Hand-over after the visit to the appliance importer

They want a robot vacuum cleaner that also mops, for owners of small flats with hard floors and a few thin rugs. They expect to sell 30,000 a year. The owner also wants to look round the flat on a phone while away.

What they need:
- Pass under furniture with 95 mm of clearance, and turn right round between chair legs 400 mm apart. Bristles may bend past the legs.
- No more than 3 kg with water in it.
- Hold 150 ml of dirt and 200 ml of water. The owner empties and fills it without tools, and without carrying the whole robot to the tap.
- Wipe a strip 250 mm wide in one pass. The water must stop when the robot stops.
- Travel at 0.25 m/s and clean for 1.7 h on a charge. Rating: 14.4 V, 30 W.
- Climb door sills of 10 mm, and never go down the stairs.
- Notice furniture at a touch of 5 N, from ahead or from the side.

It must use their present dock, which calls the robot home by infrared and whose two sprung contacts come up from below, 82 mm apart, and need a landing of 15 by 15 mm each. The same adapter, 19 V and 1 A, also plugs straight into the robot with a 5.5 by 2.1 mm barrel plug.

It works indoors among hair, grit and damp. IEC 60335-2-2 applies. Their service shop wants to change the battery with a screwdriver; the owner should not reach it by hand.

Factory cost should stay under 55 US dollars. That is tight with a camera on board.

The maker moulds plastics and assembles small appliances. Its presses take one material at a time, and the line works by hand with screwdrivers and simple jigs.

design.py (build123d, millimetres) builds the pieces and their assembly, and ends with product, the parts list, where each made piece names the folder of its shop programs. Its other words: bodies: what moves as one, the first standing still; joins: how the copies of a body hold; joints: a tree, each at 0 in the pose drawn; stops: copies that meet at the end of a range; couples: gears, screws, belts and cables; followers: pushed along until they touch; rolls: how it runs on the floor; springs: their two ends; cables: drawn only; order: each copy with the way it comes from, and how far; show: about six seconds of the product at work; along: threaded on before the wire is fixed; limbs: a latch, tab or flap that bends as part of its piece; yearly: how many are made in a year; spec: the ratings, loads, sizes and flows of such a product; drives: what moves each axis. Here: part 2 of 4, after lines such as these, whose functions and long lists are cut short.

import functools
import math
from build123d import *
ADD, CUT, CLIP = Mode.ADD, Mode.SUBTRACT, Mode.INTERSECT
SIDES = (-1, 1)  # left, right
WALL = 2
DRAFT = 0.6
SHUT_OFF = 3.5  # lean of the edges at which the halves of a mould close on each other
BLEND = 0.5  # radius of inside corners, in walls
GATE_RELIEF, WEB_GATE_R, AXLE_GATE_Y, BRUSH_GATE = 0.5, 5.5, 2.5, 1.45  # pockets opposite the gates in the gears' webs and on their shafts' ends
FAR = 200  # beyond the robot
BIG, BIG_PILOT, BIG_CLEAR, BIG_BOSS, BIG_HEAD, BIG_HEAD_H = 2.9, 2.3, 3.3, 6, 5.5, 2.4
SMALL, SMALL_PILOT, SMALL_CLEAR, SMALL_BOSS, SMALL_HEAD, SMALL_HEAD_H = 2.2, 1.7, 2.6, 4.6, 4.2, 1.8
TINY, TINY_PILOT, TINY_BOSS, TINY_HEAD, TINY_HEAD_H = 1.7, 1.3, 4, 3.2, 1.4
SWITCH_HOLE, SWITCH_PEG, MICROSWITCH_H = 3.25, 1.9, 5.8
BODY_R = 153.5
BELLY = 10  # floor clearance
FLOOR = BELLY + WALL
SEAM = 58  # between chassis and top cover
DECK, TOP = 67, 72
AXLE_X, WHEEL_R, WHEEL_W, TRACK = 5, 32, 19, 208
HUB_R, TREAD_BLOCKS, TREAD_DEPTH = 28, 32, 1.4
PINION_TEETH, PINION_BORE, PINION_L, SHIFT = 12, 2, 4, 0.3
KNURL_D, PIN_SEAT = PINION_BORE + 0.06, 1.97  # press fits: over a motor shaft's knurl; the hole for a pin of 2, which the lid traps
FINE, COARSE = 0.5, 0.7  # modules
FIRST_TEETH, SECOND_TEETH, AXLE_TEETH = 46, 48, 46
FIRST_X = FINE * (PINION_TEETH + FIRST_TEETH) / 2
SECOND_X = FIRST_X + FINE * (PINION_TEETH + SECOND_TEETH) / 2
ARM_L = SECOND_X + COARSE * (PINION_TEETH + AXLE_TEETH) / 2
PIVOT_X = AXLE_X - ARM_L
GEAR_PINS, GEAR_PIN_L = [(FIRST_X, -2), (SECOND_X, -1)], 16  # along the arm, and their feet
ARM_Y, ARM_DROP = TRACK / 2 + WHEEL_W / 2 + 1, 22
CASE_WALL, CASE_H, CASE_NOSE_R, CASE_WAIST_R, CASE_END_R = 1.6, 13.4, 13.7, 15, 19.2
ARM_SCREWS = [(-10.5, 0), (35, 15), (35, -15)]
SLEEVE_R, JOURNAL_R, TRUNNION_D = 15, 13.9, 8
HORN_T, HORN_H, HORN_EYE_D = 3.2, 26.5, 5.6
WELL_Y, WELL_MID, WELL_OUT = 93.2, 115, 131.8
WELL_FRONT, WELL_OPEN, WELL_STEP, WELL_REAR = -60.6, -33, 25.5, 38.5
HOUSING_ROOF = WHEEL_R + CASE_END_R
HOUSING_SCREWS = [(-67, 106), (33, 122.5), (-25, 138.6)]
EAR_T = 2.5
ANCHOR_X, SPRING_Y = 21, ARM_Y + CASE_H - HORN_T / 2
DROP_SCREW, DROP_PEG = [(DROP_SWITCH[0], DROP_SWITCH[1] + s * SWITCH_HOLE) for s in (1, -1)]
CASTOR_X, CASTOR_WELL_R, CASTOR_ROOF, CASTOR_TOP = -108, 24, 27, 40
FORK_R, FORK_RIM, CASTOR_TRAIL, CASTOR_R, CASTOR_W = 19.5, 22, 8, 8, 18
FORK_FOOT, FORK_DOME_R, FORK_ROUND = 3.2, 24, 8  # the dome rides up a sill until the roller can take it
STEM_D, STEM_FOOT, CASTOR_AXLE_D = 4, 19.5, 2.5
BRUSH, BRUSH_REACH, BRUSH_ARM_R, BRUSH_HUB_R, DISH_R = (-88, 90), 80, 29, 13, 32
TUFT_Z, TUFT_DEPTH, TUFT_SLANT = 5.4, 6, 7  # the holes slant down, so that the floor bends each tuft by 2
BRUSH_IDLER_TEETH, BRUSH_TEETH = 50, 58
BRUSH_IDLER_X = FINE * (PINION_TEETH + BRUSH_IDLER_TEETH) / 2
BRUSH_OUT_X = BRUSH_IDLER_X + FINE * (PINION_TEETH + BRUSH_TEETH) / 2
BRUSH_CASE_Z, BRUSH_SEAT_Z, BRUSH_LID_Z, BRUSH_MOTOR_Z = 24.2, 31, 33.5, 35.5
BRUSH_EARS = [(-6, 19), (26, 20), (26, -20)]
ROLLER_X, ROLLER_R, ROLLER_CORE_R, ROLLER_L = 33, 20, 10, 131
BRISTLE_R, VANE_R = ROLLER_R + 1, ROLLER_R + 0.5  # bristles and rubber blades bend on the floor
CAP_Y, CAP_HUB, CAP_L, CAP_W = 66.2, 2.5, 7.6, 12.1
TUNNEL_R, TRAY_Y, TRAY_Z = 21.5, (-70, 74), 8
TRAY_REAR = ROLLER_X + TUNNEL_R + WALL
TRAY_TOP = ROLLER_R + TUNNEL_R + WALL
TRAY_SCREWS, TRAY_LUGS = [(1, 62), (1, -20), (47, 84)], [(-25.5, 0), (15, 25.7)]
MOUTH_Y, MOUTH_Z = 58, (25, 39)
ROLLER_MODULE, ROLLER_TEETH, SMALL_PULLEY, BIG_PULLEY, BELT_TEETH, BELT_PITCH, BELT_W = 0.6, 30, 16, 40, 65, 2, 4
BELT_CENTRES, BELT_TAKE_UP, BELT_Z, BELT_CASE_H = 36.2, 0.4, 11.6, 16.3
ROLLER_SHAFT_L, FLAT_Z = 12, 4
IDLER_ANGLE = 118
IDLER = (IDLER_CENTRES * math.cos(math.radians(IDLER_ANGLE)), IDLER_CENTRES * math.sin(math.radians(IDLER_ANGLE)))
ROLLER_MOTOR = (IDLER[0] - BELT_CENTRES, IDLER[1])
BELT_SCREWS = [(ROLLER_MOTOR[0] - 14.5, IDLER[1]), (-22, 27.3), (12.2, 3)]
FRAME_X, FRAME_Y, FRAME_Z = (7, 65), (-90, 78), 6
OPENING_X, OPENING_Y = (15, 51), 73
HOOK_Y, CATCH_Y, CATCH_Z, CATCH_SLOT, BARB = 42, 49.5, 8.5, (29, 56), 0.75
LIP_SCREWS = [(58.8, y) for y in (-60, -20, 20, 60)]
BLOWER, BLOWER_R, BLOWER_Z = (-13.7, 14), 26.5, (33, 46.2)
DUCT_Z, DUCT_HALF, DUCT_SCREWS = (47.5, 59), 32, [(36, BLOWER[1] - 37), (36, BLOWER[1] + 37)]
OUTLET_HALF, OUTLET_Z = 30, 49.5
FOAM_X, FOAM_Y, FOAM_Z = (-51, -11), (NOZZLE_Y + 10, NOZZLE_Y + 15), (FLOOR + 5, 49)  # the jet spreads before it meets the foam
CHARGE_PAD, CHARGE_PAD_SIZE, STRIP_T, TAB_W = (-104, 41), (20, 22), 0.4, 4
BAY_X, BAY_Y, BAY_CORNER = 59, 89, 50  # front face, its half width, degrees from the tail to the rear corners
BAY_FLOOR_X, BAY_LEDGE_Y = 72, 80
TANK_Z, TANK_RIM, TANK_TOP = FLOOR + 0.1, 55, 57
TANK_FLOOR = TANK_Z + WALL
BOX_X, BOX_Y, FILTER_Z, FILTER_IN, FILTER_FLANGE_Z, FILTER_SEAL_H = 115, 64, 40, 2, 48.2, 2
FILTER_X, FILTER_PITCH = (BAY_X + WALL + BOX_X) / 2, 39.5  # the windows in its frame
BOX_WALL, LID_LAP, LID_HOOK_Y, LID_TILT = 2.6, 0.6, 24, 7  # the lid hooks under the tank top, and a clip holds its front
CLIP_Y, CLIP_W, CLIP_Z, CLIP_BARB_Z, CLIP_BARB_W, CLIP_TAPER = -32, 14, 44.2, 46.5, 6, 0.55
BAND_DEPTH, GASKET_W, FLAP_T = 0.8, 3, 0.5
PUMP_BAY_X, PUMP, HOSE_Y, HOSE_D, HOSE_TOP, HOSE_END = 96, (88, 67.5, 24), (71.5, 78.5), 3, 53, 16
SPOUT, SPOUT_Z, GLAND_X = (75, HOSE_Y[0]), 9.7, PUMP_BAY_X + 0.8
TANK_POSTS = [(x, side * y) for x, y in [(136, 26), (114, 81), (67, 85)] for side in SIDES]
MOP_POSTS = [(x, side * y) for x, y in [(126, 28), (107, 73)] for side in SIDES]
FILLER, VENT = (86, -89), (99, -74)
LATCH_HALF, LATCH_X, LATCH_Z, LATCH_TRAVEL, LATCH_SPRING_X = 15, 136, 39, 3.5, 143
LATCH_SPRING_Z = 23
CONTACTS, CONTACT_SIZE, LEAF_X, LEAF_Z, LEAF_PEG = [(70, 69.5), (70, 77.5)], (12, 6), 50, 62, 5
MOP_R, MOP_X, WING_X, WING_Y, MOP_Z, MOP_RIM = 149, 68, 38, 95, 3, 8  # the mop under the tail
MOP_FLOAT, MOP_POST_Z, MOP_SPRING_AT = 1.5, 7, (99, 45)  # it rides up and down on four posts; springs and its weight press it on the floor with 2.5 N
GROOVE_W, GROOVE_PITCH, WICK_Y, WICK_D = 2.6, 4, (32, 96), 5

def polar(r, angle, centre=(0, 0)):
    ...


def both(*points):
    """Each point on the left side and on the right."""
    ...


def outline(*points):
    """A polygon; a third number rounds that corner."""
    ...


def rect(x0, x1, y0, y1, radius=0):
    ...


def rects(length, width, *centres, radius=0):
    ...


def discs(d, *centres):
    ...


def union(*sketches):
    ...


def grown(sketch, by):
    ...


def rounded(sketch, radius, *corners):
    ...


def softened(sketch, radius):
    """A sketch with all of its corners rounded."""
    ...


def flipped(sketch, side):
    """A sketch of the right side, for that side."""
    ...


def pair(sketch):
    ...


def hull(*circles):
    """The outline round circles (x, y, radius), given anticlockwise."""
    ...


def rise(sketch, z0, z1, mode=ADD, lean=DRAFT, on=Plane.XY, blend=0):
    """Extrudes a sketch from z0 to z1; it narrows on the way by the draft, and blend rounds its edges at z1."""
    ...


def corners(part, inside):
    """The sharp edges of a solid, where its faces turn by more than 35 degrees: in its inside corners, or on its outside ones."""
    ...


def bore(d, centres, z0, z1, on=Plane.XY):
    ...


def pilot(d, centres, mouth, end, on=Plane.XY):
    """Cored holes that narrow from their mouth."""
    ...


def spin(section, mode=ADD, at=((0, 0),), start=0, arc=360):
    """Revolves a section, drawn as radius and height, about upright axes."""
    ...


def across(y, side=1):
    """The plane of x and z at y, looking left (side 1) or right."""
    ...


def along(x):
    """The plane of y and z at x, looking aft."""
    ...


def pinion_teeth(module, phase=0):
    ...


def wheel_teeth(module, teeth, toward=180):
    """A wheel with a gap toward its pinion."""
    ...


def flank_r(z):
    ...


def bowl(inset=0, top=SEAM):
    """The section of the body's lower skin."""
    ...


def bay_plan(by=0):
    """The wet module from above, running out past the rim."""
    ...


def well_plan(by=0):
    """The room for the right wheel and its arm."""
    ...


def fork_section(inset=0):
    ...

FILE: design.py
def make_castor_fork():
    rim, roof, cheek, r = FORK_RIM, 2 * CASTOR_R + 1, CASTOR_W / 2 + 0.4, BLEND * 1.8
    slot = lambda by: rect(-1.2 - by, 30, -cheek - by, cheek + by, 3 + by)
    with BuildPart() as room:
        spin(fork_section(1.8))
        rise(slot(1.8), 0, roof + 1.8, CUT, blend=r + 1.8)
        fillet([e for e in corners(room.part, inside=False) if e.center().Z < rim], r)
    with BuildPart() as fork:
        spin(fork_section())
        rise(rects(7, 3.6, *both((CASTOR_TRAIL, cheek + 1.4)), radius=1), roof, CASTOR_R - 3.2)
        add(room.part, mode=CUT)
        rise(discs(STEM_D + 4.4), roof + 0.5, CASTOR_ROOF)
        rise(discs(STEM_D + 4.4), roof + 0.5, FORK_FOOT + 1, lean=-DRAFT)
        rise(slot(0), FORK_FOOT - 0.5, roof, CUT, blend=r)
        bore(STEM_D - 0.06, [(0, 0)], STEM_FOOT - 1, CASTOR_ROOF)
        bore(CASTOR_AXLE_D - 0.05, [(CASTOR_TRAIL, CASTOR_R)], -FORK_R, FORK_R, across(0))
    return fork.part


def make_castor_roller():
    half = CASTOR_W / 2
    with BuildPart() as roller:
        with BuildSketch(Plane.XZ):
            with BuildLine():
                Polyline((CASTOR_R - 1.4, half), (CASTOR_AXLE_D / 2 + 0.18, half), (CASTOR_AXLE_D / 2 + 0.08, 0), (CASTOR_AXLE_D / 2 + 0.18, -half), (CASTOR_R - 1.4, -half))
                ThreePointArc((CASTOR_R - 1.4, -half), (CASTOR_R, 0), (CASTOR_R - 1.4, half))
            make_face()
        revolve(axis=Axis.Z)
        for way in SIDES:
            rise(discs(10.6) - discs(5.4), way * half, way, CUT)
    return roller.part


def make_castor_stem():
    with BuildPart() as stem:
        r, head = STEM_D / 2, CASTOR_TOP + 0.3
        spin(outline((0, STEM_FOOT), (r - 0.4, STEM_FOOT), (r, STEM_FOOT + 0.6), (r, head), (3.5, head), (3.5, head + 1.5, 0.4), (0, head + 1.5)))
    return stem.part


# Wheel modules. An arm's pieces have the pivot at the origin, the axle along x

def bush_seat(d, centre, mouth, end):
    """A drafted bore whose six straight crush ribs grip a bush of that diameter."""
    ribs = union(*[Location((*centre, 0), (0, 0, a)) * rects(2 * d, 1) for a in (0, 60, 120)])
    rise(discs(d + 0.5, centre) - ribs, mouth, end, CUT)
    bore(d - 0.08, [centre], mouth, end)


def arm_plan(by=0):
    return hull((0, 0, CASE_NOSE_R + by), (ARM_L, 0, CASE_WAIST_R + by)) + discs(2 * (CASE_END_R + by), (ARM_L, 0)) + discs(2 * (SLEEVE_R + by))


def arm_rim():
    return arm_plan() + discs(SMALL_BOSS + 0.6, *ARM_SCREWS[1:])


def gear_case(side):
    up, r = -side, BLEND * CASE_WALL  # up: the way to the top of the robot
    room = arm_plan(-CASE_WALL) - discs(SMALL_BOSS, *ARM_SCREWS[1:]) - hull((ARM_SCREWS[0][0] - 4, 0, SMALL_BOSS / 2), (*ARM_SCREWS[0], SMALL_BOSS / 2))
    with BuildPart() as case:
        rise(arm_rim() + rect(-HORN_T / 2, HORN_T / 2, 0, up * HORN_H), CASE_H, 0)  # with the horn for spring and switch
        rise(discs(HORN_EYE_D, (0, up * HORN_H)) + flipped(outline((-11, 9), (16, 12), (HORN_T / 2, 20.5), (-HORN_T / 2, 18.8)), up), CASE_H, CASE_H - HORN_T, lean=0)  # its eye, and a web under the spring's pull
        spin(outline((0, CASE_WALL), (SLEEVE_R - 0.5, CASE_WALL), (SLEEVE_R - 0.2, 0), (SLEEVE_R - 0.45, WELL_Y - ARM_Y + 0.3), (JOURNAL_R, WELL_Y - ARM_Y + 0.3), (JOURNAL_R - 0.06, WELL_Y - ARM_Y - 2.4), (12.6, WELL_Y - ARM_Y - 2.4), (12.3, 0, r), (0, 0)))  # the sleeve round the motor
        rise(softened(room, 1.2), CASE_H, CASE_WALL, CUT, blend=r)
        spin(outline((4.6, -5.2), (7.7, -5.2), (7.8, 0.8), (7.7, 4), (4.6, 4)), at=[(ARM_L, 0)])
        fillet(case.edges(Select.NEW), r)
        rise(discs(4.7, (SECOND_X, 0)), 1, 4.8, lean=1.5)
        fillet(case.edges(Select.NEW), r)
        for x, foot in GEAR_PINS:
            rise(discs(4.2, (x, 0)), 0.5, foot - 1.2, lean=1.5)
        bore(9.2, [(ARM_L, 0)], -6, 5)
        bush_seat(12, (ARM_L, 0), 4, -4)  # sintered bush 8 x 12 x 8
        bore(6.5, [(0, 0)], -1, 2)
        bore(3.2, both((0, 8.5)), -1, 2)
        for x, foot in GEAR_PINS:
            bore(PIN_SEAT, [(x, 0)], foot, 5)
        rise(discs(2.15, (SECOND_X, 0)), 4.8, 3.4, CUT, 3)  # lead-in
        pilot(SMALL_PILOT, ARM_SCREWS, CASE_H, CASE_H - 8)
        bore(2, [(0, up * HORN_H)], CASE_H - HORN_T, CASE_H)
    return case.part


def make_left_gear_case():
    return gear_case(-1)


def make_right_gear_case():
    return gear_case(1)


def make_gear_lid():
    top, shoulder = CASE_H + CASE_WALL, WELL_OUT - ARM_Y - 0.3
    with BuildPart() as lid:
        rise(arm_rim(), CASE_H, top, lean=0)
        rise(discs(11), top - 1, shoulder, lean=0)
        rise(discs(TRUNNION_D), top, shoulder + 2.7, lean=0)
        rise(discs(11.2, (ARM_L, 0)) + discs(4.6, (SECOND_X, 0)), top - 1, top + 1.5, lean=0)
        rise(discs(4.6, (FIRST_X, 0)), top - 1, 8.5)
        rise(discs(TRUNNION_D - 3.4), CASE_H, shoulder + 1, CUT)
        bore(8.15, [(ARM_L, 0)], CASE_H, top + 0.5)
        for x, foot in GEAR_PINS:
            bore(2, [(x, 0)], 8, foot + GEAR_PIN_L + 0.1)
        bore(SMALL_CLEAR, ARM_SCREWS, CASE_H, top)
    return lid.part


def make_pinion():
    with BuildPart() as pinion:
        rise(pinion_teeth(FINE), 0, PINION_L, lean=0)
        bore(PINION_BORE, [(0, 0)], 0, PINION_L)
    return pinion.part


def compound(teeth, wheel, module, pinion):
    """A wheel and a pinion in one, each between two heights, on a pin of 2."""
    with BuildPart() as both_gears:
        rise(wheel_teeth(FINE, teeth), *wheel, lean=0)
        rise(pinion_teeth(module), *pinion, lean=0)
        rise(discs(FINE * teeth - 5.5) - discs(7), wheel[0], wheel[0] + 1, CUT, 0)
        bore(2.1, [(0, 0)], -1, 20)
    return both_gears.part


def make_first_gear():
    return compound(FIRST_TEETH, (1.8, 4.6), FINE, (4.6, 8.3))


def make_second_gear():
    return compound(SECOND_TEETH, (5, 8), COARSE, (8, 13.2))


def axle_flats(by=0):
    return discs(7.7 + 2 * by) & rects(6 + 2 * by, 10)


def make_axle_gear():
    with BuildPart() as axle:
        rise(wheel_teeth(COARSE, AXLE_TEETH), 8.6, 13, lean=0)
        rise(discs(25) - discs(11), 13, 10.8, CUT, 0)
        spin(outline((0, -5.5), (3.88, -5.5), (3.98, 4.2), (4.95, 4.2), (5, 8.6), (5, 13.2), (3.96, 13.2), (3.96, CASE_H + CASE_WALL), (0, CASE_H + CASE_WALL)))
        rise(axle_flats(), -5.5, -12)
        rise(discs(4.8), CASE_H + CASE_WALL, -2, CUT)
        pilot(BIG_PILOT, [(0, 0)], -12, -3.5)
    return axle.part


def make_wheel_hub():
    inner, outer, web, r = -WHEEL_W - 1, -1, (-14, -12), BLEND * WALL
    with BuildPart() as hub:
        spin(outline((0, web[0]), (HUB_R - 2, web[0], r), (HUB_R - 1.8, inner), (HUB_R - 0.05, inner), (HUB_R + 0.05, sum(web) / 2), (HUB_R - 0.1, outer), (HUB_R - 1.8, outer), (HUB_R - 2, web[1], r), (6.1, web[1], r), (6, -5.6), (0, -5.6)))
        rise(union(*[Location((0, 0, 0), (0, 0, a)) * rect(5.5, HUB_R - 1.5, -0.65, 0.65) for a in range(0, 360, 60)]), web[1] - 1, -7)
        rise(union(*[Location((0, 0, 0), (0, 0, a)) * rect(HUB_R - 1, HUB_R + 0.6, -3, 3) for a in range(0, 360, 30)]), *web, lean=0)  # barbs key the tyre
        rise(axle_flats(0.03), -5.5, web[1], CUT)
        rise(hull(*both((0, AXLE_GATE_Y, 1.1))), web[1], web[1] - GATE_RELIEF, CUT)  # clears the axle's gate
        bore(BIG_CLEAR, [(0, 0)], inner, outer)
    return hub.part


def make_tyre():
    inner, outer = -WHEEL_W - 1, -1
    groove = lambda a: Location((0, 0, 0), (0, 0, a)) * outline((WHEEL_R - TREAD_DEPTH, -0.9), (WHEEL_R + 0.5, -1.3), (WHEEL_R + 0.5, 1.3), (WHEEL_R - TREAD_DEPTH, 0.9))
    with BuildPart() as tyre:
        for row, end in enumerate((inner, outer)):  # two staggered rows of blocks
            rise(discs(2 * WHEEL_R) - union(*[groove((k + 0.25 + row / 2) * 360 / TREAD_BLOCKS) for k in range(TREAD_BLOCKS)]), (inner + outer) / 2, end, lean=0)
        spin(outline((0, inner), (HUB_R - 0.5, inner), (HUB_R - 0.7, outer), (0, outer)), CUT)  # stretched on
    return tyre.part


def wheel_housing(side):
    hood = lambda by: flipped(rect(WELL_OPEN + 3 - by, WELL_REAR + by, WELL_Y - by, WELL_MID + by), side)
    switch_screw, switch_peg, *screws = [(x, side * y) for x, y in [DROP_SCREW, DROP_PEG, *HOUSING_SCREWS]]
    slot_end = (HOUSING_ROOF + 1.8 - WHEEL_R) * math.tan(math.radians(ARM_DROP)) + HORN_T / 2 / math.cos(math.radians(ARM_DROP))

    def skin(by, roof):
        with BuildPart() as arch:
            rise(hood(by), WHEEL_R, TOP)
            rise(discs(2 * (WHEEL_R + 1.2 + by), (AXLE_X, WHEEL_R)) + rect(AXLE_X, FAR, 0, roof), -FAR, FAR, CLIP, 0, across(0))
        with BuildPart() as box:
            rise(flipped(well_plan(by), side), WHEEL_R, roof)
            add(arch.part)
            fillet(corners(box.part, inside=True), BLEND * CASE_WALL)
            fillet([e for e in corners(box.part, inside=False) if e.center().Z > WHEEL_R + 1], BLEND * CASE_WALL + by)
        return box.part

    with BuildPart() as housing:
        add(skin(1.6, HOUSING_ROOF + 1.8))
        ears = [hull((x, y, 3.6), (x + dx, y + side * dy, 3.6)) for (x, y), (dx, dy) in zip(screws, [(5, 0), (-3, -5), (0, -5)])]
        rise(union(*ears), WHEEL_R, WHEEL_R + EAR_T, lean=0)
        add(skin(0, HOUSING_ROOF), mode=CUT)
        rise(hull((ANCHOR_X + 1.6, side * SPRING_Y, 1.6), (ANCHOR_X + 3.2, side * SPRING_Y, 1.2)), HOUSING_ROOF + 1, DECK - 0.5)  # the spring's anchor; the top cover keeps the hook on it
        rise(rect(ANCHOR_X - 5, ANCHOR_X + 1.5, side * SPRING_Y - 0.8, side * SPRING_Y + 0.8), HOUSING_ROOF + 1, WHEEL_R + HORN_H - 3.3)  # its gusset
        rise(discs(TINY_BOSS, switch_screw), HOUSING_ROOF + 0.5, HOUSING_ROOF - 4)
        rise(discs(SWITCH_PEG, switch_peg), HOUSING_ROOF + 1, HOUSING_ROOF + 4.8, lean=0)
        pilot(TINY_PILOT, [switch_screw], HOUSING_ROOF + 1.8, HOUSING_ROOF - 3)
        rise(rect(PIVOT_X - HORN_T / 2 - 0.4, PIVOT_X + slot_end, side * (ARM_Y - 0.6), side * (ARM_Y + CASE_H + 0.6)), HOUSING_ROOF - 1, HOUSING_ROOF + 2, CUT, 0)  # its rear end stops the horn
        rise(rects(HORN_EYE_D + 0.6, HORN_T + 0.8, (PIVOT_X, side * SPRING_Y)), HOUSING_ROOF - 1, HOUSING_ROOF + 2, CUT, 0)
        bore(2 * JOURNAL_R + 0.3, [(PIVOT_X, WHEEL_R)], -2, 2, across(side * (WELL_Y - 1)))
        bore(TRUNNION_D + 0.3, [(PIVOT_X, WHEEL_R)], -2, 2, across(side * (WELL_OUT + 1)))
        bore(BIG_CLEAR, screws, WHEEL_R, WHEEL_R + EAR_T)
    return housing.part


def make_left_wheel_housing():
    return wheel_housing(-1)


def make_right_wheel_housing():
    return wheel_housing(1)


# Side brushes. The gearbox has its motor at the origin and its brush along x

def brush_plan(by=0):
    return hull((0, 0, 13.2 + by), (BRUSH_OUT_X, 0, 17 + by))


def brush_flange():
    return brush_plan() + union(*[hull((x, y, 3), (x / 2 if x < 0 else x, y / 2, 4.5)) for x, y in BRUSH_EARS])


def make_brush_case():
    floor = BRUSH_CASE_Z + CASE_WALL
    with BuildPart() as case:
        rise(brush_plan(), BRUSH_SEAT_Z, BRUSH_CASE_Z)
        rise(brush_flange(), BRUSH_SEAT_Z, BRUSH_LID_Z)
        rise(brush_plan(-CASE_WALL), BRUSH_LID_Z, floor, CUT)
        rise(discs(11.6, (BRUSH_OUT_X, 0)), floor, BRUSH_CASE_Z - 3)
        rise(discs(5, (BRUSH_IDLER_X, 0)), floor, BRUSH_CASE_Z - 2, lean=0)
        pilot(8.26, [(BRUSH_OUT_X, 0)], floor, BRUSH_CASE_Z - 3)
        bore(PIN_SEAT, [(BRUSH_IDLER_X, 0)], BRUSH_MOTOR_Z - 12, BRUSH_LID_Z)
        bore(SMALL_CLEAR, BRUSH_EARS, 0, BRUSH_LID_Z)
    return case.part


def make_brush_lid():
    with BuildPart() as lid:
        rise(brush_flange(), BRUSH_LID_Z, BRUSH_MOTOR_Z, lean=0)
        bore(8.1, [(0, 0)], 0, TOP)
        bore(2.2, both((0, 8.5)), 0, TOP)
        bore(2, [(BRUSH_IDLER_X, 0)], 0, TOP)
        rise(discs(2 * WEB_GATE_R + 3, (BRUSH_IDLER_X, 0)) - discs(2 * WEB_GATE_R - 3, (BRUSH_IDLER_X, 0)), BRUSH_LID_Z, BRUSH_LID_Z + GATE_RELIEF, CUT)  # clears the idler's gate
        bore(6.7, [(BRUSH_OUT_X, 0)], 0, TOP)
        bore(SMALL_CLEAR, BRUSH_EARS, 0, TOP)
    return lid.part


def make_brush_idler_gear():
    return compound(BRUSH_IDLER_TEETH, (0, 2.8), FINE, (2.8, 7.3))


def make_brush_gear():
    floor = BRUSH_CASE_Z + CASE_WALL
    with BuildPart() as shaft:
        rise(wheel_teeth(FINE, BRUSH_TEETH), floor + 0.6, floor + 4.2, lean=0)
        rise(discs(23) - discs(10), floor + 4.2, floor + 2.4, CUT, 0, blend=BLEND * CASE_WALL)
        spin(outline((0, BELLY), (3.8, BELLY), (3.95, BRUSH_CASE_Z - 3), (4, floor + 0.1), (5, floor + 0.1), (5, floor + 4.2), (4.2, floor + 4.2), (4.15, BRUSH_LID_Z - 0.2), (3.25, BRUSH_LID_Z - 0.2), (3.25, BRUSH_MOTOR_Z), (0, BRUSH_MOTOR_Z)))
        rise(rects(5, 5, radius=0.6), BELLY, 7, lean=0)
        rise(discs(3.9), BRUSH_MOTOR_Z, 14.5, CUT)
        pilot(SMALL_PILOT, [(0, 0)], 7, 13.2)
    return shaft.part


def tuft_plane(turn=0):
    """The mouth of a tuft's hole, looking out along it."""
    out = (*polar(math.cos(math.radians(TUFT_SLANT)), turn), -math.sin(math.radians(TUFT_SLANT)))
    return Plane((*polar(BRUSH_ARM_R, turn), TUFT_Z), x_dir=(*polar(1, turn + 90), 0), z_dir=out)


def side_brush_blank():
    with BuildPart() as hub:
        spin(outline((2.8, 4), (BRUSH_HUB_R - 0.1, 4, 1.5), (BRUSH_HUB_R, 8.2), (BRUSH_HUB_R - 1.8, 8.2), (BRUSH_HUB_R - 2, 6), (5.2, 6), (5.1, BELLY - 0.4), (0, BELLY - 0.4), (0, 5.8), (2.7, 5.8)))
        rise(union(*[Location((0, 0, 0), (0, 0, a)) * rect(BRUSH_HUB_R - 1.5, BRUSH_ARM_R, -3.2, 3.2) for a in (0, 120, 240)]), 8.2, 3.4)
        spin(outline((0, 3), (BRUSH_ARM_R + 3, 3), (BRUSH_ARM_R - TUFT_DEPTH, 4), (0, 4)), CUT)  # the arms' ends follow the holes
        rise(rects(5.06, 5.06, radius=0.6), BELLY, 7, CUT, 0)
        rise(discs(1.6, *both(*[(s * BRUSH_GATE, BRUSH_GATE) for s in SIDES])), 7, 7 - GATE_RELIEF, CUT)  # clear the shaft's gate
        bore(SMALL_CLEAR, [(0, 0)], 0, BELLY)
    return hub.part


def make_side_brush():
    with BuildPart() as hub:
        add(side_brush_blank())
        for a in (0, 120, 240):
            bore(2.4, [(0, 0)], -TUFT_DEPTH, 1, tuft_plane(a))
    return hub.part


def make_tuft():
    """As it lies: straight from its hole down to the floor, where its end bends and spreads."""
    bend_r = BRUSH_REACH - 16
    with BuildPart() as tuft:
        with BuildSketch(tuft_plane().offset(0.4)):
            Ellipse(1.2, 1.19)
        for x, z, width, height in [(bend_r, TUFT_Z - (bend_r - BRUSH_ARM_R) * math.tan(math.radians(TUFT_SLANT)), 4.4, 2), (BRUSH_REACH, 0.8, 5.4, 1.6)]:
            with BuildSketch(along(x)):
                with Locations((0, z)):
                    Ellipse(width / 2, height / 2)
        loft(ruled=True)
        rise(discs(2.42), -TUFT_DEPTH, 0.4, lean=0, on=tuft_plane())
    return tuft.part


# Roller unit. Its drive and the roller have their origin on the roller's axis at the tray's left end, z pointing left.

def tunnel(by=0):
    """The tray's section, in x and z."""
    r = TUNNEL_R + by
    low = (TRAY_Z - 1, 0.2) if not by else (TRAY_Z, -0.15)
    with BuildSketch() as section:
        with BuildLine():
            Polyline((ROLLER_X, ROLLER_R + r), (ROLLER_X + r - 0.25, ROLLER_R + r), (ROLLER_X + r, ROLLER_R), (ROLLER_X + r + low[1], low[0]), (ROLLER_X - r - low[1], low[0]), (ROLLER_X - r, ROLLER_R))
            RadiusArc((ROLLER_X - r, ROLLER_R), (ROLLER_X, ROLLER_R + r), r)
        make_face()
    return section.sketch


def tray_lugs():
    return [(ROLLER_X + x, ROLLER_R + z) for x, z in TRAY_LUGS]


def tray_mouth():
    return rect(-MOUTH_Y, MOUTH_Y, *MOUTH_Z, 2)


def cap_slot():
    """The notch in the tray's right end that takes the bearing cap."""
    return outline((ROLLER_X - 6.3, 0), (ROLLER_X + 6.3, 0), (ROLLER_X + 6.05, ROLLER_R + 6.05), (ROLLER_X - 6.05, ROLLER_R + 6.05))


def make_roller_tray():
    left, right = TRAY_Y
    (x0, z0), (x1, z1) = tray_lugs()
    lug = lambda x, z, foot: discs(SMALL_BOSS, (x, z)) + foot
    with BuildPart() as room:
        rise(tunnel(), -FAR, FAR, lean=0, on=across(0))
        rise(rect(-FAR, FAR, left - 10, right - WALL + 0.15), 0, TOP, CLIP)
        fillet([e for e in corners(room.part, inside=False) if e.center().Z > TRAY_Z and e.center().Y > left], BLEND * WALL)
    with BuildPart() as ends:
        rise(rect(-FAR, FAR, left - 10, right + 0.1), ROLLER_R, TOP)
        rise(rect(-FAR, FAR, left - 10, right + 0.1), ROLLER_R, 0)
    with BuildPart() as tray:
        rise(tunnel(WALL), -right - 1, -left, lean=0, on=across(0))
        add(ends.part, mode=CLIP)
        rise(lug(x0, z0, rect(x0, x0 + 3, z0 - 2.3, z0 + 2.3)) + lug(x1, z1, outline((x1 - 2.3, z1), (x1 - 2.4, z1 - 3.5), (x1 + 2.4, z1 - 3.5), (x1 + 2.3, z1))), -left - 7, -left, lean=0, on=across(0))
        rise(union(*[hull((x, y, 4), (max(x, ROLLER_X - TUNNEL_R - 3), min(y, right), 4.5)) for x, y in TRAY_SCREWS]), ROLLER_R, ROLLER_R + EAR_T, lean=0)
        rise(discs(SMALL_BOSS + 0.1, *DUCT_SCREWS), TRAY_TOP - 1, DUCT_Z[0] + 2)
        add(room.part, mode=CUT)
        rise(cap_slot(), -3, 3, CUT, 0, across(right - 1))
        rise(tray_mouth(), TRAY_REAR - WALL - 0.6, TRAY_REAR + 1, CUT, 0, along(0))
        bore(BIG_CLEAR, TRAY_SCREWS, ROLLER_R, ROLLER_R + EAR_T)
        pilot(SMALL_PILOT, DUCT_SCREWS, DUCT_Z[0] + 2, TRAY_TOP - 0.5)
        pilot(SMALL_PILOT, tray_lugs(), -left, -left - 5.5, across(0))
    return tray.part


def belt_plan(by=0):
    return hull((*ROLLER_MOTOR, 13.6 + by), (0, 0, 11.6 + by), (*IDLER, 16.2 + by))


def make_belt_case():
    end = Location((-ROLLER_X, -ROLLER_R)) * (tunnel(WALL) & rect(-FAR, FAR, TRAY_Z + 0.2, FAR))
    with BuildPart() as case:
        rise(end + belt_plan(0.4) + discs(SMALL_BOSS + 1.2, *BELT_SCREWS) + discs(SMALL_BOSS + 0.8, *TRAY_LUGS), 0, WALL, lean=1)
        rise(belt_plan() + discs(SMALL_BOSS + 0.6, *BELT_SCREWS), WALL, BELT_CASE_H, lean=1)
        rise(belt_plan(-1.5) - discs(SMALL_BOSS, *BELT_SCREWS), BELT_CASE_H, WALL, CUT, 1)
        rise(discs(14) + discs(4.6, IDLER), WALL, 6, lean=1)
        bush_seat(10, (0, 0), 6, 0)  # sintered bush 6 x 10 x 6
        bore(PIN_SEAT, [IDLER], 2, 6)
        for dy, d in [(-8, 2.8), (0, 10.1), (8, 2.8)]:  # the motor slides in these slots to tension the belt
            rise(hull(*[(ROLLER_MOTOR[0] + s * BELT_TAKE_UP, ROLLER_MOTOR[1] + dy, d / 2) for s in SIDES]), 0, WALL, CUT, 0)
        bore(SMALL_CLEAR, TRAY_LUGS, 0, WALL)
        pilot(SMALL_PILOT, BELT_SCREWS, BELT_CASE_H, BELT_CASE_H - 8)
    return case.part


def make_belt_cover():
    with BuildPart() as cover:
        rise(belt_plan() + discs(SMALL_BOSS + 0.4, *BELT_SCREWS), BELT_CASE_H, BELT_CASE_H + 1.7, lean=0)
        rise(discs(4.6, IDLER), BELT_CASE_H, BELT_CASE_H + 3, lean=0)
        bore(2, [IDLER], BELT_CASE_H, BELT_CASE_H + 1.8)
        bore(SMALL_CLEAR, BELT_SCREWS, BELT_CASE_H, BELT_CASE_H + 1.7)
    return cover.part


def belt_point(s, height):
    """The point s along the belt from the top of the motor's pulley, at that height over the pitch line; the motor is at the origin."""
    r1, r2 = [n * BELT_PITCH / (2 * math.pi) for n in (SMALL_PULLEY, BIG_PULLEY)]
    a = math.asin((r1 - r2) / BELT_CENTRES)
    run, wrap = BELT_CENTRES * math.cos(a), r2 * (math.pi - 2 * a)
    if s < run:
        return (r1 + height) * math.sin(a) + s * math.cos(a), (r1 + height) * math.cos(a) - s * math.sin(a)
    if s < run + wrap:
        return polar(r2 + height, math.degrees(math.pi / 2 - a - (s - run) / r2), (BELT_CENTRES, 0))
    if s < 2 * run + wrap:
        s -= run + wrap
        return BELT_CENTRES + (r2 + height) * math.sin(a) - s * math.cos(a), -(r2 + height) * math.cos(a) - s * math.sin(a)
    return polar(r1 + height, math.degrees(a - math.pi / 2 - (s - 2 * run - wrap) / r1))


def make_belt():
    radii = [n * BELT_PITCH / (2 * math.pi) for n in (SMALL_PULLEY, BIG_PULLEY)]
    tooth = [(-0.55, -0.25), (-0.2, -0.9), (0.2, -0.9), (0.55, -0.25)]
    with BuildPart() as belt:
        rise(hull((0, 0, radii[0] + 0.4), (BELT_CENTRES, 0, radii[1] + 0.4)) - outline(*[belt_point((k + 0.5) * BELT_PITCH + u, h) for k in range(BELT_TEETH) for u, h in tooth]), 0, BELT_W, lean=0)
    return belt.part


def pulley_teeth(teeth, centre, s):
    """A GT2 pulley with a groove where the belt's tooth at s lies."""
    r, (x, y) = teeth * BELT_PITCH / (2 * math.pi) - 0.27, belt_point(s, 0)
    phase = math.degrees(math.atan2(y, x - centre))
    return discs(2 * r) - discs(1.3, *[polar(r - 0.12, phase + 360 * k / teeth) for k in range(teeth)])


def shaft_flat(by=0):
    """The section of the roller motor's shaft at its flat."""
    return discs(2.3 + 2 * by) & rect(-2, 0.85 + by, -2, 2)


def make_motor_pulley():
    with BuildPart() as pulley:
        rise(pulley_teeth(SMALL_PULLEY, 0, (BELT_TEETH - 2.5) * BELT_PITCH), BELT_Z - 0.3, BELT_CASE_H - 0.4, lean=0)
        rise(discs(12.4), BELT_Z - 1.3, BELT_Z - 0.3, lean=0)  # the flange guides the belt
        rise(discs(6.5), BELT_Z - 1, FLAT_Z)
        rise(shaft_flat(-0.03), FLAT_Z, ROLLER_SHAFT_L, CUT, 0)
    return pulley.part


def make_idler_pulley():
    with BuildPart() as pulley:
        rise(pinion_teeth(ROLLER_MODULE, IDLER_ANGLE + 180), 6.1, BELT_Z - 1.1, lean=0)
        rise(discs(28), BELT_Z - 1.3, BELT_Z - 0.3, lean=0)
        rise(pulley_teeth(BIG_PULLEY, BELT_CENTRES, 28.5 * BELT_PITCH), BELT_Z - 0.3, BELT_CASE_H - 0.2, lean=0)
        rise(discs(20.4) - discs(6), BELT_CASE_H, BELT_Z + 0.4, CUT)
        bore(2.1, [(0, 0)], 0, BELT_CASE_H)
    return pulley.part


def make_roller_gear():
    with BuildPart() as shaft:
        rise(wheel_teeth(ROLLER_MODULE, ROLLER_TEETH, IDLER_ANGLE), 6.2, 10, lean=0)
        rise(discs(5.96), 6.2, -0.4)
        rise(rects(4.2, 4.2, radius=0.6), -0.4, -4.8)
        pilot(2.6, [(0, 0)], 10, 0)
    return shaft.part


def slot_section(by=0):
    """A T-slot of the roller's core, or the foot that lies in it."""
    return outline((6 + by, -2 + by), (8 - by, -2 + by), (8 - by, -1 + by), (ROLLER_CORE_R + 0.3, -1 + by), (ROLLER_CORE_R + 0.3, 1 - by), (8 - by, 1 - by), (8 - by, 2 - by), (6 + by, 2 - by))


def core_section():
    return discs(2 * ROLLER_CORE_R) - rects(9, 9, radius=1) - union(*[Location((0, 0, 0), (0, 0, a)) * slot_section() for a in range(0, 360, 90)])

def blade_section():
    return slot_section(0.1) + outline((ROLLER_CORE_R, -0.9), (VANE_R, -0.5), (VANE_R, 0.5), (ROLLER_CORE_R, 0.9))


def make_roller_core():
    with BuildPart() as core:
        rise(core_section(), 0, ROLLER_L, lean=0)
    return core.part


def make_roller_blade():
    with BuildPart() as blade:
        rise(blade_section(), 0.1, ROLLER_L - 0.1, lean=0)
    return blade.part


def make_bristle_strip():
    count, pitch = 26, (ROLLER_L - 6) / 25
    with BuildPart() as strip:
        rise(slot_section(0.1), 0.1, ROLLER_L - 0.1, lean=0)
        for k in range(count):  # the tufts lean in a chevron
            sweep_angle = 36 * (1 - 4 * abs(k / (count - 1) - 0.5))
            with Locations(Location((ROLLER_CORE_R + 0.1, 0, 3 + k * pitch), (0, 0, sweep_angle)) * Location((0, 0, 0), (0, 90, 0))):
                Cone(0.8, 2, 13, align=(Align.CENTER, Align.CENTER, Align.MIN))
        rise(discs(2 * BRISTLE_R), 0, ROLLER_L, CLIP, 0)  # trimmed round
    return strip.part


def roller_end(hole, lean):
    with BuildPart() as end:
        rise(discs(2 * ROLLER_CORE_R + 4), 0, WALL, lean=0)
        rise(rects(8.96, 8.96, radius=1), 0, -9.5)
        rise(hole, WALL, -8, CUT, lean)
    return end.part


def make_roller_socket():
    return roller_end(rects(4.25, 4.25, radius=0.4), DRAFT)


def make_roller_tail():
    return roller_end(discs(2.95), 0)


def make_bearing_cap():
    with BuildPart() as cap:
        rise(rects(CAP_W, CAP_W, radius=1.5), CAP_HUB, CAP_L)
        rise(discs(9), CAP_HUB, 0, lean=0)  # the frame's saddle holds it behind this step
        bore(5.92, [(0, 0)], 0, 4)  # sintered bush 3 x 6 x 4
        bore(4.4, [(0, 0)], 0, 6)
    return cap.part


def make_roller_frame():
    (x0, x1), (y0, y1), top = FRAME_X, FRAME_Y, FLOOR - 0.1
    seat, shoulder, end = ROLLER_R - CAP_W / 2, CAP_Y + CAP_HUB - 0.25, CAP_Y + CAP_L + 0.25
    opening = rect(*OPENING_X, -OPENING_Y, OPENING_Y, 1.5)
    hook = outline((x0, FRAME_Z), (x0 + 1.5, FRAME_Z), (x0 + 1.5, top - 1), (x0 + 1.1, FLOOR + 1.7), (x0 - 0.3, FLOOR + 1.7), (x0 - 0.15 - BARB, FLOOR + 0.9), (x0 - 0.15 - BARB, FLOOR + 0.1), (x0 - 0.06, FLOOR + 0.1))
    barb = outline((x1 - 0.8, CATCH_Z + 0.05), (x1 + 0.15 + BARB, CATCH_Z + 0.05), (x1 + 0.15 + BARB, CATCH_Z + 0.6), (x1 - 0.1, top), (x1 - 0.8, top))
    with BuildPart() as frame:
        rise(rect(x0, x1, y0, y1, 2), FRAME_Z, top)
        rise(rect(x0 + 1.6, x1 - WALL, y0 + 1.5, y1 - 1.7, 1), top, TRAY_Z, CUT)
        rise(discs(SMALL_BOSS - 0.4, *LIP_SCREWS), FRAME_Z + 1, top)
        rise(opening, FRAME_Z, TRAY_Z, CUT, 0)
        rise(grown(opening, 1), FRAME_Z, FRAME_Z + 1, CUT, 45)
        # A saddle carries the bearing cap over its whole square, between two cheeks
        rise(rect(ROLLER_X - 4.8, ROLLER_X + 4.8, shoulder - 1.6, y1 - 2), FRAME_Z, TRAY_Z, lean=0)
        rise(union(*[rect(ROLLER_X + s * 2.8, ROLLER_X + s * 4.5, shoulder - 1, end + 1) for s in SIDES]), FRAME_Z + 1, seat)
        rise(rect(ROLLER_X - 4.7, ROLLER_X + 4.7, shoulder - 1.5, shoulder + 0.1), FRAME_Z + 1, seat + 1.3)
        rise(rect(ROLLER_X - 4.7, ROLLER_X + 4.7, end - 0.1, y1 - 1.6), FRAME_Z + 1, ROLLER_R - 1)
        # Two latches: a slot frees each spring arm, and a finger pushes the tab at its end forward
        rise(pair(rect(x1 - WALL - 1.5, x1 - WALL, *CATCH_SLOT) + rect(x1 - WALL - 1, x1 + 1, CATCH_SLOT[1] - 1.5, CATCH_SLOT[1])), top, FRAME_Z, CUT)
        rise(pair(rect(x1 - WALL, x1, CATCH_Y - 5, CATCH_Y + 5)), FRAME_Z, FRAME_Z - 2.5, lean=0)
        for side in SIDES:
            rise(barb, -4.5, 4.5, lean=0, on=across(side * CATCH_Y))
            rise(hook, -6, 6, lean=0, on=across(side * HOOK_Y))  # they lie on the belly, and come free as the frame swings down
        pilot(SMALL_PILOT, LIP_SCREWS, top, FRAME_Z)
    return frame.part


def lip_section():
    x = OPENING_X[1]
    return outline((x - 4, 0), (x - 2.8, 0), (x + 1.6, FRAME_Z - 1.2), (FRAME_X[1] - 3.6, FRAME_Z - 1.2), (FRAME_X[1] - 3.6, FRAME_Z), (x + 0.8, FRAME_Z))


def make_roller_lip():
    with BuildPart() as lip:
        rise(lip_section(), -OPENING_Y, OPENING_Y, lean=0, on=across(0))
        bore(2.5, LIP_SCREWS, 0, FRAME_Z)
    return lip.part


# Air path

def duct_plan(by=0):
    x, y = BLOWER
    return hull((x, y, 19 + by), (TRAY_REAR + 20, y, DUCT_HALF + 3 + by))


def duct_room():
    """The passage, as the core that is drawn out aft."""
    x = BLOWER[0] - 20
    with BuildPart() as room:
        rise(outline((x, DUCT_Z[0] + 2.4), (TRAY_REAR + 1, DUCT_Z[0] + 1.5), (TRAY_REAR + 1, DUCT_Z[1] - 1.5), (x, DUCT_Z[1] - 2.4)), -FAR, FAR, lean=0, on=across(0))
        rise(duct_plan(-1.9), DUCT_Z[0], DUCT_Z[1], CLIP, 0)
        fillet([e for e in corners(room.part, inside=False) if e.center().X < TRAY_REAR], BLEND * WALL)
    return room.part


def make_air_duct():
    y, ear = BLOWER[1], DUCT_Z[0] + 2
    with BuildPart() as duct:
        plan = duct_plan() & rect(-FAR, TRAY_REAR, -FAR, FAR)
        rise(plan, ear, DUCT_Z[1])
        rise(plan, ear, DUCT_Z[0], lean=0)
        fillet([e for e in duct.edges().group_by(Axis.Z)[-1] if e.center().X < TRAY_REAR - 1], (1 + BLEND) * WALL)
        rise(rect(y - DUCT_HALF - 3, y + DUCT_HALF + 3, DUCT_Z[0] - 3, DUCT_Z[1] + 1.5), TRAY_REAR - 1.6, TRAY_REAR, lean=0, on=along(0))
        fillet(corners(duct.part, inside=True).sort_by(Axis.Z)[0], BLEND * CASE_WALL)
        rise(union(*[hull((x, y1, 3.2), (x, y + (y1 - y) * 0.7, 4)) for x, y1 in DUCT_SCREWS]), ear, ear + WALL, lean=0)
        add(duct_room(), mode=CUT)
        bore(28, [BLOWER], DUCT_Z[0] - 1, DUCT_Z[0] + 3)
        bore(SMALL_CLEAR, DUCT_SCREWS, ear, ear + WALL)
    return duct.part


def die_cut(sketch, thickness):
    with BuildPart() as pad:
        rise(sketch, 0, thickness, lean=0)
    return pad.part


def inlet_gasket_plan():
    return grown(tray_mouth(), GASKET_W) - tray_mouth()


def outlet_gasket_plan():
    y = BLOWER[1]
    return rect(y - OUTLET_HALF - GASKET_W - 1, y + OUTLET_HALF + GASKET_W + 1, OUTLET_Z - GASKET_W, TANK_RIM + 5.5, 3) - rect(y - OUTLET_HALF, y + OUTLET_HALF, OUTLET_Z, TANK_RIM, 1)


def blower_seal_plan():
    return discs(37) - discs(28)


def blower_mount_plan():
    return discs(10) - discs(BIG_CLEAR)


def felt_washer_plan():
    return discs(15.6) - discs(7.7)


def battery_pad_plan():
    return rects(30, 50, radius=2)


def exhaust_foam_plan():
    return rects(FOAM_X[1] - FOAM_X[0], FOAM_Z[1] - FOAM_Z[0], radius=1)


def make_inlet_gasket():
    return die_cut(inlet_gasket_plan(), 4)


def make_outlet_gasket():
    return die_cut(outlet_gasket_plan(), 3.5)


def make_blower_seal():
    return die_cut(blower_seal_plan(), 2)


def make_blower_mount():
    return die_cut(blower_mount_plan(), 1)


def make_felt_washer():
    return die_cut(felt_washer_plan(), 2)


def make_battery_pad():
    return die_cut(battery_pad_plan(), 2)


def make_exhaust_foam():
    return die_cut(exhaust_foam_plan(), FOAM_Y[1] - FOAM_Y[0])


# Wet module

def box_plan(by=0):
    """The debris box from above."""
    return rect(BAY_X + WALL - by, BOX_X + by, -BOX_Y - by, BOX_Y + by, 4 + by)


def latch_well(by=0):
    return rect(LATCH_X - 0.5 - by, FAR, -LATCH_HALF - 2.7 - by, LATCH_HALF + 2.7 + by)


def latch_window(end=BODY_R + 3):
    """In the tail, open at the rim."""
    with BuildPart() as window:
        rise(rect(BODY_R - 6, end, -LATCH_HALF - 0.3, LATCH_HALF + 0.3), TANK_RIM, LATCH_Z - WALL - LATCH_TRAVEL - 0.3)
    return window.part


def air_outlet():
    """In the front wall, open at the rim."""
    with BuildPart() as outlet:
        rise(rect(BAY_X - 3, BAY_X + 4, BLOWER[1] - OUTLET_HALF, BLOWER[1] + OUTLET_HALF), TANK_RIM, OUTLET_Z, lean=SHUT_OFF)
    return outlet.part


def water_plan(inset=0):
    """The water's room, round the debris box, the pump's bay and the latch; behind the pump it ends between the bay's wall and the tail."""
    wall = 1.6 + inset
    module = bay_plan(-WALL - inset) + rect(PUMP_BAY_X, FAR, BAY_Y, FAR)
    return module - box_plan(BOX_WALL + inset) - rect(0, BAY_X + 8, -BOX_Y - BOX_WALL - inset, BOX_Y + wall) - rect(0, PUMP_BAY_X + wall, BOX_Y + WALL - wall, 2 * FAR) - latch_well(wall)


def gland_notch():
    """Where the suction hose crosses the pump bay's wall; a lug of the tank top fills it."""
    y = HOSE_Y[1]
    return outline((y - 3, TANK_RIM), (y - 2.5, HOSE_TOP), (y + 2.5, HOSE_TOP), (y + 3, TANK_RIM))


def gland_bore():
    return discs(HOSE_D - 0.3, (HOSE_Y[1], HOSE_TOP))


def clip_recess():
    """The catch for the lid's clip, in the front wall."""
    return rect(CLIP_Y - CLIP_BARB_W / 2 - 1, CLIP_Y + CLIP_BARB_W / 2 + 1, CLIP_Z, CLIP_BARB_Z + 0.1)


def make_tank():
    with BuildPart() as wet_rooms:
        rise(water_plan(), TANK_RIM, TANK_FLOOR)
        rise(bay_plan(-WALL) & rect(0, PUMP_BAY_X, BOX_Y + 1.6, FAR), TANK_RIM, TANK_FLOOR)
        rise(latch_well(), TANK_RIM, TANK_FLOOR)
        spin(bowl(WALL), CLIP)
        guides = [e for e in wet_rooms.edges() if abs(e.center().X - LATCH_X) < 1 and abs((e % 0.5).Z) > 0.9]  # the latch runs in these corners
        foot = [e for e in wet_rooms.edges() if LATCH_X - 4 < e.center().X < LATCH_X - 1 and e.center().Z < TANK_FLOOR + 1]  # where the ramp meets its well
        fillet([e for e in corners(wet_rooms.part, inside=False) if e.center().Z < TANK_RIM - 0.1 and e not in guides + foot], BLEND * WALL)
    with BuildPart() as fittings:
        rise(discs(SMALL_BOSS + 0.9, *TANK_POSTS), TANK_Z + 1, TANK_RIM - WALL)
        rise(discs(SMALL_BOSS, *MOP_POSTS), TANK_Z + 1, TANK_FLOOR + 1.2)
        rise(union(*[rect(x - 0.8, x + 0.8, s * (BOX_Y - 4), s * (BOX_Y + 0.5)) for x in (BAY_X + 10, BOX_X - 8) for s in SIDES], *[rect(BOX_X - 5, BOX_X + 0.5, y - 0.8, y + 0.8) for y in (-35, 0, 35)]), TANK_Z + 1, FILTER_Z)  # carry the filter
        rise(union(*[rect(PUMP[0] - 9, PUMP_BAY_X + 0.5, y - 0.8, y + 0.8) for y in (PUMP[1] + 7, PUMP[1] + 24)]), TANK_Z + 1, 33)  # the pump's cradle
        rise(discs(6, SPOUT), TANK_Z + 1, HOSE_END + 6)
        rise(rects(1.6, 7, (LATCH_SPRING_X, 0)), TANK_Z + 3, LATCH_SPRING_Z)  # seats the latch's spring
        rise(discs(4.2, (LATCH_SPRING_X, 0)), TANK_Z + 3, LATCH_SPRING_Z + 3)
        rise(pair(rect(LATCH_X + 1.85, LATCH_X + 4.3, LATCH_HALF + 0.2, LATCH_HALF + 3.5)), TANK_Z + 2, TANK_RIM)  # guide the latch
        rise(pair(rect(LATCH_X - 1.5, LATCH_X + 3, LATCH_HALF + 0.1, LATCH_HALF + 3.3)), TANK_Z + 1.5, LATCH_Z - 6 - LATCH_TRAVEL)  # and stop it
        spin(bowl(1), CLIP)
    with BuildPart() as tank:
        rise(bay_plan(), TANK_RIM, TANK_Z)
        spin(bowl(), CLIP)
        add(wet_rooms.part, mode=CUT)
        rise(box_plan(), TANK_RIM, TANK_FLOOR, CUT, blend=BLEND * WALL)
        add(fittings.part)
        rise(pair(rect(BAY_FLOOR_X + 2, 101, BAY_LEDGE_Y - 2, BAY_LEDGE_Y - 0.3)), TANK_Z + 1, BELLY, lean=0)  # runners between the chassis' ledges
        rise(discs(4, SPOUT), TANK_Z + 1, SPOUT_Z, lean=0)
        rise(discs(SMALL_BOSS + 0.1, *MOP_POSTS), TANK_Z + 1, MOP_POST_Z)
        rise(discs(4.2, *both(MOP_SPRING_AT)), TANK_Z + 1, TANK_Z - 2.5, lean=0)
        rise(rects(2.6, 13, *both((BOX_X, LID_HOOK_Y))), TANK_RIM, TANK_RIM - 2.6, CUT, 0)  # blind niches for the lid's hooks
        rise(clip_recess(), BAY_X - 1, BAY_X + 1, CUT, 0, along(0))
        add([latch_window(), air_outlet()], mode=CUT)
        rise(tray_mouth(), BAY_X - 1, BAY_X + WALL + 0.6, CUT, 0, along(0))
        rise(rects(14.1, 40, (PUMP[0], PUMP[1] + 18)) & rect(0, FAR, PUMP[1] + 4, PUMP[1] + 27), 34, PUMP[2], CUT)
        rise(gland_notch() + gland_bore(), -2, 2, CUT, 0, along(GLAND_X))
        pilot(1.7, [SPOUT], HOSE_END, SPOUT_Z)
        pilot(HOSE_D - 0.15, [SPOUT], HOSE_END + 6, HOSE_END)
        pilot(SMALL_PILOT, TANK_POSTS, TANK_RIM - WALL, TANK_RIM - WALL - 8)
        pilot(SMALL_PILOT, MOP_POSTS, MOP_POST_Z, MOP_POST_Z + 6.6)
    return tank.part


def lid_plan(by=0):
    """It follows the box's round corners, and leaves the tank top 1.7 of the wall at the sides and the rear, and two lugs over its hooks."""
    y = BOX_Y + LID_LAP + by
    return box_plan(LID_LAP + by) + rect(BAY_X - 5 * bool(by), BAY_X + 10, -y, y) - rects(4, 12.6 - 2 * by, *both((BOX_X + 1.7 + by, LID_HOOK_Y)))


def band_plan():
    with BuildSketch() as dish:
        with BuildLine():
            inner = ThreePointArc((52, -57), (100, -41), (156, -38))
            outer = ThreePointArc((52, -77), (95, -63.5), (134, -91))
            Line(inner @ 0, outer @ 0)
            Polyline(inner @ 1, (156, -91), outer @ 1)
        make_face()
    return dish.sketch


def contact_slots():
    return rects(1, TAB_W + 0.4, *[(x + s * (CONTACT_SIZE[0] - STRIP_T) / 2, y) for x, y in CONTACTS for s in SIDES])


def filler_plan(by=0):
    return hull((FILLER[0] - 5, FILLER[1] + 3, 9.5 + by), (FILLER[0] + 12, FILLER[1] - 7, 9.5 + by))


def make_tank_top():
    sunk = TANK_RIM - 1
    tongue = lambda by: water_plan(by) & discs(2 * (flank_r(TANK_RIM) - WALL - by))
    with BuildPart() as top:
        rise((bay_plan() & discs(2 * flank_r(TANK_RIM))) - lid_plan(0.3), TANK_RIM, TANK_TOP, lean=0)
        rise(filler_plan(1.6) + discs(12.8, VENT), TANK_RIM, sunk - 1.6, lean=0)
        rise(discs(7.6, *TANK_POSTS), TANK_RIM, TANK_RIM - WALL, lean=0)
        rise((tongue(0.1) & softened(tongue(0.1), BLEND * WALL)) - tongue(1.3) - rects(8, 8, (PUMP_BAY_X + 2, HOSE_Y[1])), TANK_RIM, TANK_RIM - 1.5, lean=0)  # sets it on the tank for welding
        rise(gland_notch() - gland_bore(), -0.8, 0.8, lean=0, on=along(GLAND_X))
        rise(filler_plan() + discs(9.6, VENT), TANK_TOP, sunk, CUT, 0)
        rise(band_plan(), TANK_TOP, TANK_TOP - BAND_DEPTH, CUT, 0)
        bore(14, [FILLER], 0, TANK_TOP)
        bore(3.7, [VENT], 0, TANK_TOP)
        bore(SMALL_HEAD + 0.6, TANK_POSTS, TANK_RIM - 0.4, TANK_TOP)
        bore(SMALL_CLEAR, TANK_POSTS, 0, TANK_TOP)
        rise(rect(LATCH_X - 0.15, LATCH_X + 3.15, -LATCH_HALF + 0.7, LATCH_HALF - 0.7) + rect(BODY_R - 9, FAR, -LATCH_HALF - 0.3, LATCH_HALF + 0.3) + contact_slots(), TANK_RIM, TANK_TOP, CUT, 0)
    return top.part


def clip_window(front=BAY_X - 0.2):
    """In the lid, over the clip's barb and over the tank's rim; wider than the barb, for the taper of the steel that forms it."""
    half = CLIP_BARB_W / 2 + CLIP_TAPER
    return rect(front, BAY_X + 0.9 + CLIP_TAPER, CLIP_Y - half, CLIP_Y + half)


def make_debris_box_lid():
    x = BAY_X - 0.2
    clip = outline((x + 1, TANK_TOP), (x + 1, TANK_RIM), (x, TANK_RIM), (x - 0.15, CLIP_Z), (x - 3.6, CLIP_Z), (x - 3.6, CLIP_Z + 1.2), (x - 1.25, CLIP_Z + 1.2), (x - 1.1, TANK_TOP))  # with a lip for the thumb
    barb = outline((x - 0.5, CLIP_Z), (x - 0.15, CLIP_Z), (x + 0.9, CLIP_BARB_Z - 0.5), (x + 0.9, CLIP_BARB_Z), (x - 0.5, CLIP_BARB_Z))
    hook = outline((BOX_X - 1, TANK_RIM - 0.1), (BOX_X, TANK_RIM - 0.1), (BOX_X + 1.1, TANK_RIM - 0.55), (BOX_X + 1.1, TANK_RIM - 1.8), (BOX_X - 1, TANK_RIM - 1.8))
    with BuildPart() as lid:
        rise(box_plan(-0.3), TANK_RIM, OUTLET_Z, lean=2)  # the skirt locates it in the box
        rise(lid_plan(), TANK_RIM, TANK_TOP, lean=0)
        rise(box_plan(-2.2), OUTLET_Z, TANK_RIM, CUT, 2, blend=BLEND * WALL)
        rise(rect(0, BAY_X + 7, BLOWER[1] - OUTLET_HALF - 1.2, BLOWER[1] + OUTLET_HALF + 1.2), OUTLET_Z, TANK_RIM, CUT, 2)
        rise(rects(1.2, 4, *both((BAY_X + 16, BOX_Y - 3.5), (BOX_X - 14, BOX_Y - 3.5))), TANK_RIM, OUTLET_Z)  # and these hold both filters down
        rise(clip, -CLIP_W / 2, CLIP_W / 2, lean=0, on=across(CLIP_Y))
        rise(clip_window(), TANK_RIM, TANK_TOP, CUT, -DRAFT)
        rise(outline((x - 0.5, CLIP_BARB_Z), (x + 0.1, CLIP_BARB_Z), (x, TANK_RIM), (x - 0.5, TANK_RIM)), -CLIP_BARB_W / 2 - CLIP_TAPER, CLIP_BARB_W / 2 + CLIP_TAPER, lean=0, on=across(CLIP_Y))
        rise(barb, -CLIP_BARB_W / 2, CLIP_BARB_W / 2, lean=0, on=across(CLIP_Y))
        for side in SIDES:
            rise(hook, -5.5, 5.5, lean=0, on=across(side * LID_HOOK_Y))
        rise(band_plan(), TANK_TOP, TANK_TOP - BAND_DEPTH, CUT, 0)
    return lid.part


def inlet_flap_plan():
    return rect(-MOUTH_Y - 1.5, MOUTH_Y + 1.5, MOUTH_Z[0] - 1.5, MOUTH_Z[1] + 5, 1)


def make_inlet_flap():  # glued on above the mouth; the air lifts it, and it keeps the dirt in when the module is out
    return die_cut(inlet_flap_plan(), FLAP_T)


def filter_windows():
    return rects(BOX_X - BAY_X - 14, 36, *[(FILTER_X, k * FILTER_PITCH) for k in (-1, 0, 1)], radius=2)


def filter_tab(x):
    """It stands out through the air's outlet, where a fingertip lifts the filters by it."""
    return rect(x, BAY_X + WALL + FILTER_IN + 1.4, BLOWER[1] - 7, BLOWER[1] + 7)


def make_filter_frame():
    with BuildPart() as frame:
        rise(box_plan(-FILTER_IN), OUTLET_Z, FILTER_Z)
        rise(box_plan(-0.3), OUTLET_Z, FILTER_FLANGE_Z, lean=0)  # backs the seal
        rise(box_plan(-FILTER_IN - 1.5), OUTLET_Z, FILTER_Z + 1.4, CUT)
        rise(filter_windows(), FILTER_Z, OUTLET_Z, CUT, 0)
        rise(filter_tab(BAY_X + WALL + 0.3), OUTLET_Z, OUTLET_Z + 0.2, lean=0)
        rise(filter_tab(BAY_X - 5), OUTLET_Z + 0.2, OUTLET_Z + 1.7, lean=0)
    return frame.part


def filter_seal_plan():
    return box_plan(0.6) - box_plan(-FILTER_IN)


def make_filter_seal():
    return die_cut(filter_seal_plan(), FILTER_SEAL_H)


def make_coarse_filter():
    with BuildPart() as mesh:
        rise(box_plan(-FILTER_IN - 1.7), FILTER_Z + 1.4, FILTER_Z + 1.8, lean=0)
    return mesh.part


def make_fine_filter():
    low, high, half = FILTER_Z + 1.8, OUTLET_Z - 0.1, BOX_Y - FILTER_IN - 3.2
    count = 100  # 0.03 square metres of paper
    folds = [(-half + 2 * half * k / count, (low + 0.7, high - 0.7)[k % 2]) for k in range(count + 1)]
    with BuildPart() as paper:
        rise(box_plan(-FILTER_IN - 1.55) - rect(BAY_X + WALL + FILTER_IN + 3.2, BOX_X - FILTER_IN - 3.2, -half, half), low, high, lean=0)
        rise(outline(*[(y, z - 0.65) for y, z in folds], *[(y, z + 0.65) for y, z in folds[::-1]]), BAY_X + WALL + FILTER_IN + 2.7, BOX_X - FILTER_IN - 2.7, lean=0, on=along(0))
    return paper.part


def make_latch():
    x, half = LATCH_X, LATCH_HALF
    with BuildPart() as ledge:  # for the finger, with two ribs beside the spring
        rise(rect(-half, half, LATCH_Z - WALL - 0.1, LATCH_Z + 0.1) + rects(1.4, 3, *[(y, LATCH_Z - WALL - 0.5) for y in (-3.6, 3.6)]), x + 1, BODY_R, on=along(0))
        spin(bowl(), CLIP)
        rise(rect(LATCH_SPRING_X + 3, FAR, -half, half), 0, LATCH_Z - WALL - 0.1, CUT, 0)
    with BuildPart() as latch:
        rise(rect(-half - 2.2, half + 2.2, LATCH_Z - 6, TANK_RIM), x, x + 2, lean=0, on=along(0))
        rise(outline((x, TANK_RIM - 1), (x + 2, TANK_RIM - 1), (x + 3, TANK_RIM), (x + 3, SEAM + 2.2), (x + 2.3, SEAM + 2.2), (x, SEAM - 0.3)), -half + 1, half - 1, lean=0, on=across(0))  # the hook
        add(ledge.part)
    return latch.part


def make_filler_plug():
    sunk = TANK_RIM - 1
    with BuildPart() as plug:
        (x, y), r = FILLER, 8.9
        rise(hull((x - 5, y + 3, r), (x + 3.5, y - 2, r)) + hull((x, y, 4.5), (x + 15.5, y - 9, 4.5)), sunk, sunk + 2.4, lean=0)  # with a tab to pull it by
        spin(outline((5, sunk), (7.25, sunk), (7.25, sunk - 1.6), (7.7, sunk - 1.8), (6.6, sunk - 4.5), (5.2, sunk - 4.5)), at=[FILLER])
    return plug.part


def mop_plan(by=0):
    wings = outline((WING_X - by, -FAR), (WING_X - by, -WING_Y + by, 6 + by), (MOP_X - by, -WING_Y + by, 3), (MOP_X - by, WING_Y - by, 3), (WING_X - by, WING_Y - by, 6 + by), (WING_X - by, FAR), (FAR, FAR), (FAR, -FAR))
    return rounded(wings & discs(2 * (MOP_R + by)), 7 + by, (WING_X, 142), (WING_X, -142))


def wicks():
    return both(*[(SPOUT[0] + 3 * GROOVE_PITCH, y) for y in WICK_Y])


def grooves(by=0):
    """They lead the water from the spout to the middle, and fork twice, so that the four wicks have the same way."""
    x0, x1, x2, x3 = [SPOUT[0] + k * GROOVE_PITCH for k in range(4)]
    fork, half = sum(WICK_Y) / 2, GROOVE_W / 2 + by
    run = lambda xa, xb, ya, yb: rect(xa - half, xb + half, ya - half, yb + half)
    branch = union(run(x1, x1, 0, fork), run(x1, x2, fork, fork), run(x2, x2, *WICK_Y), *[run(x2, x3, y, y) for y in WICK_Y])
    return union(run(x0, x0, 0, SPOUT[1]), run(x0, x1, 0, 0), pair(branch), discs(6 + 2 * by, SPOUT), discs(WICK_D + 0.6 + 2 * by, *wicks()))
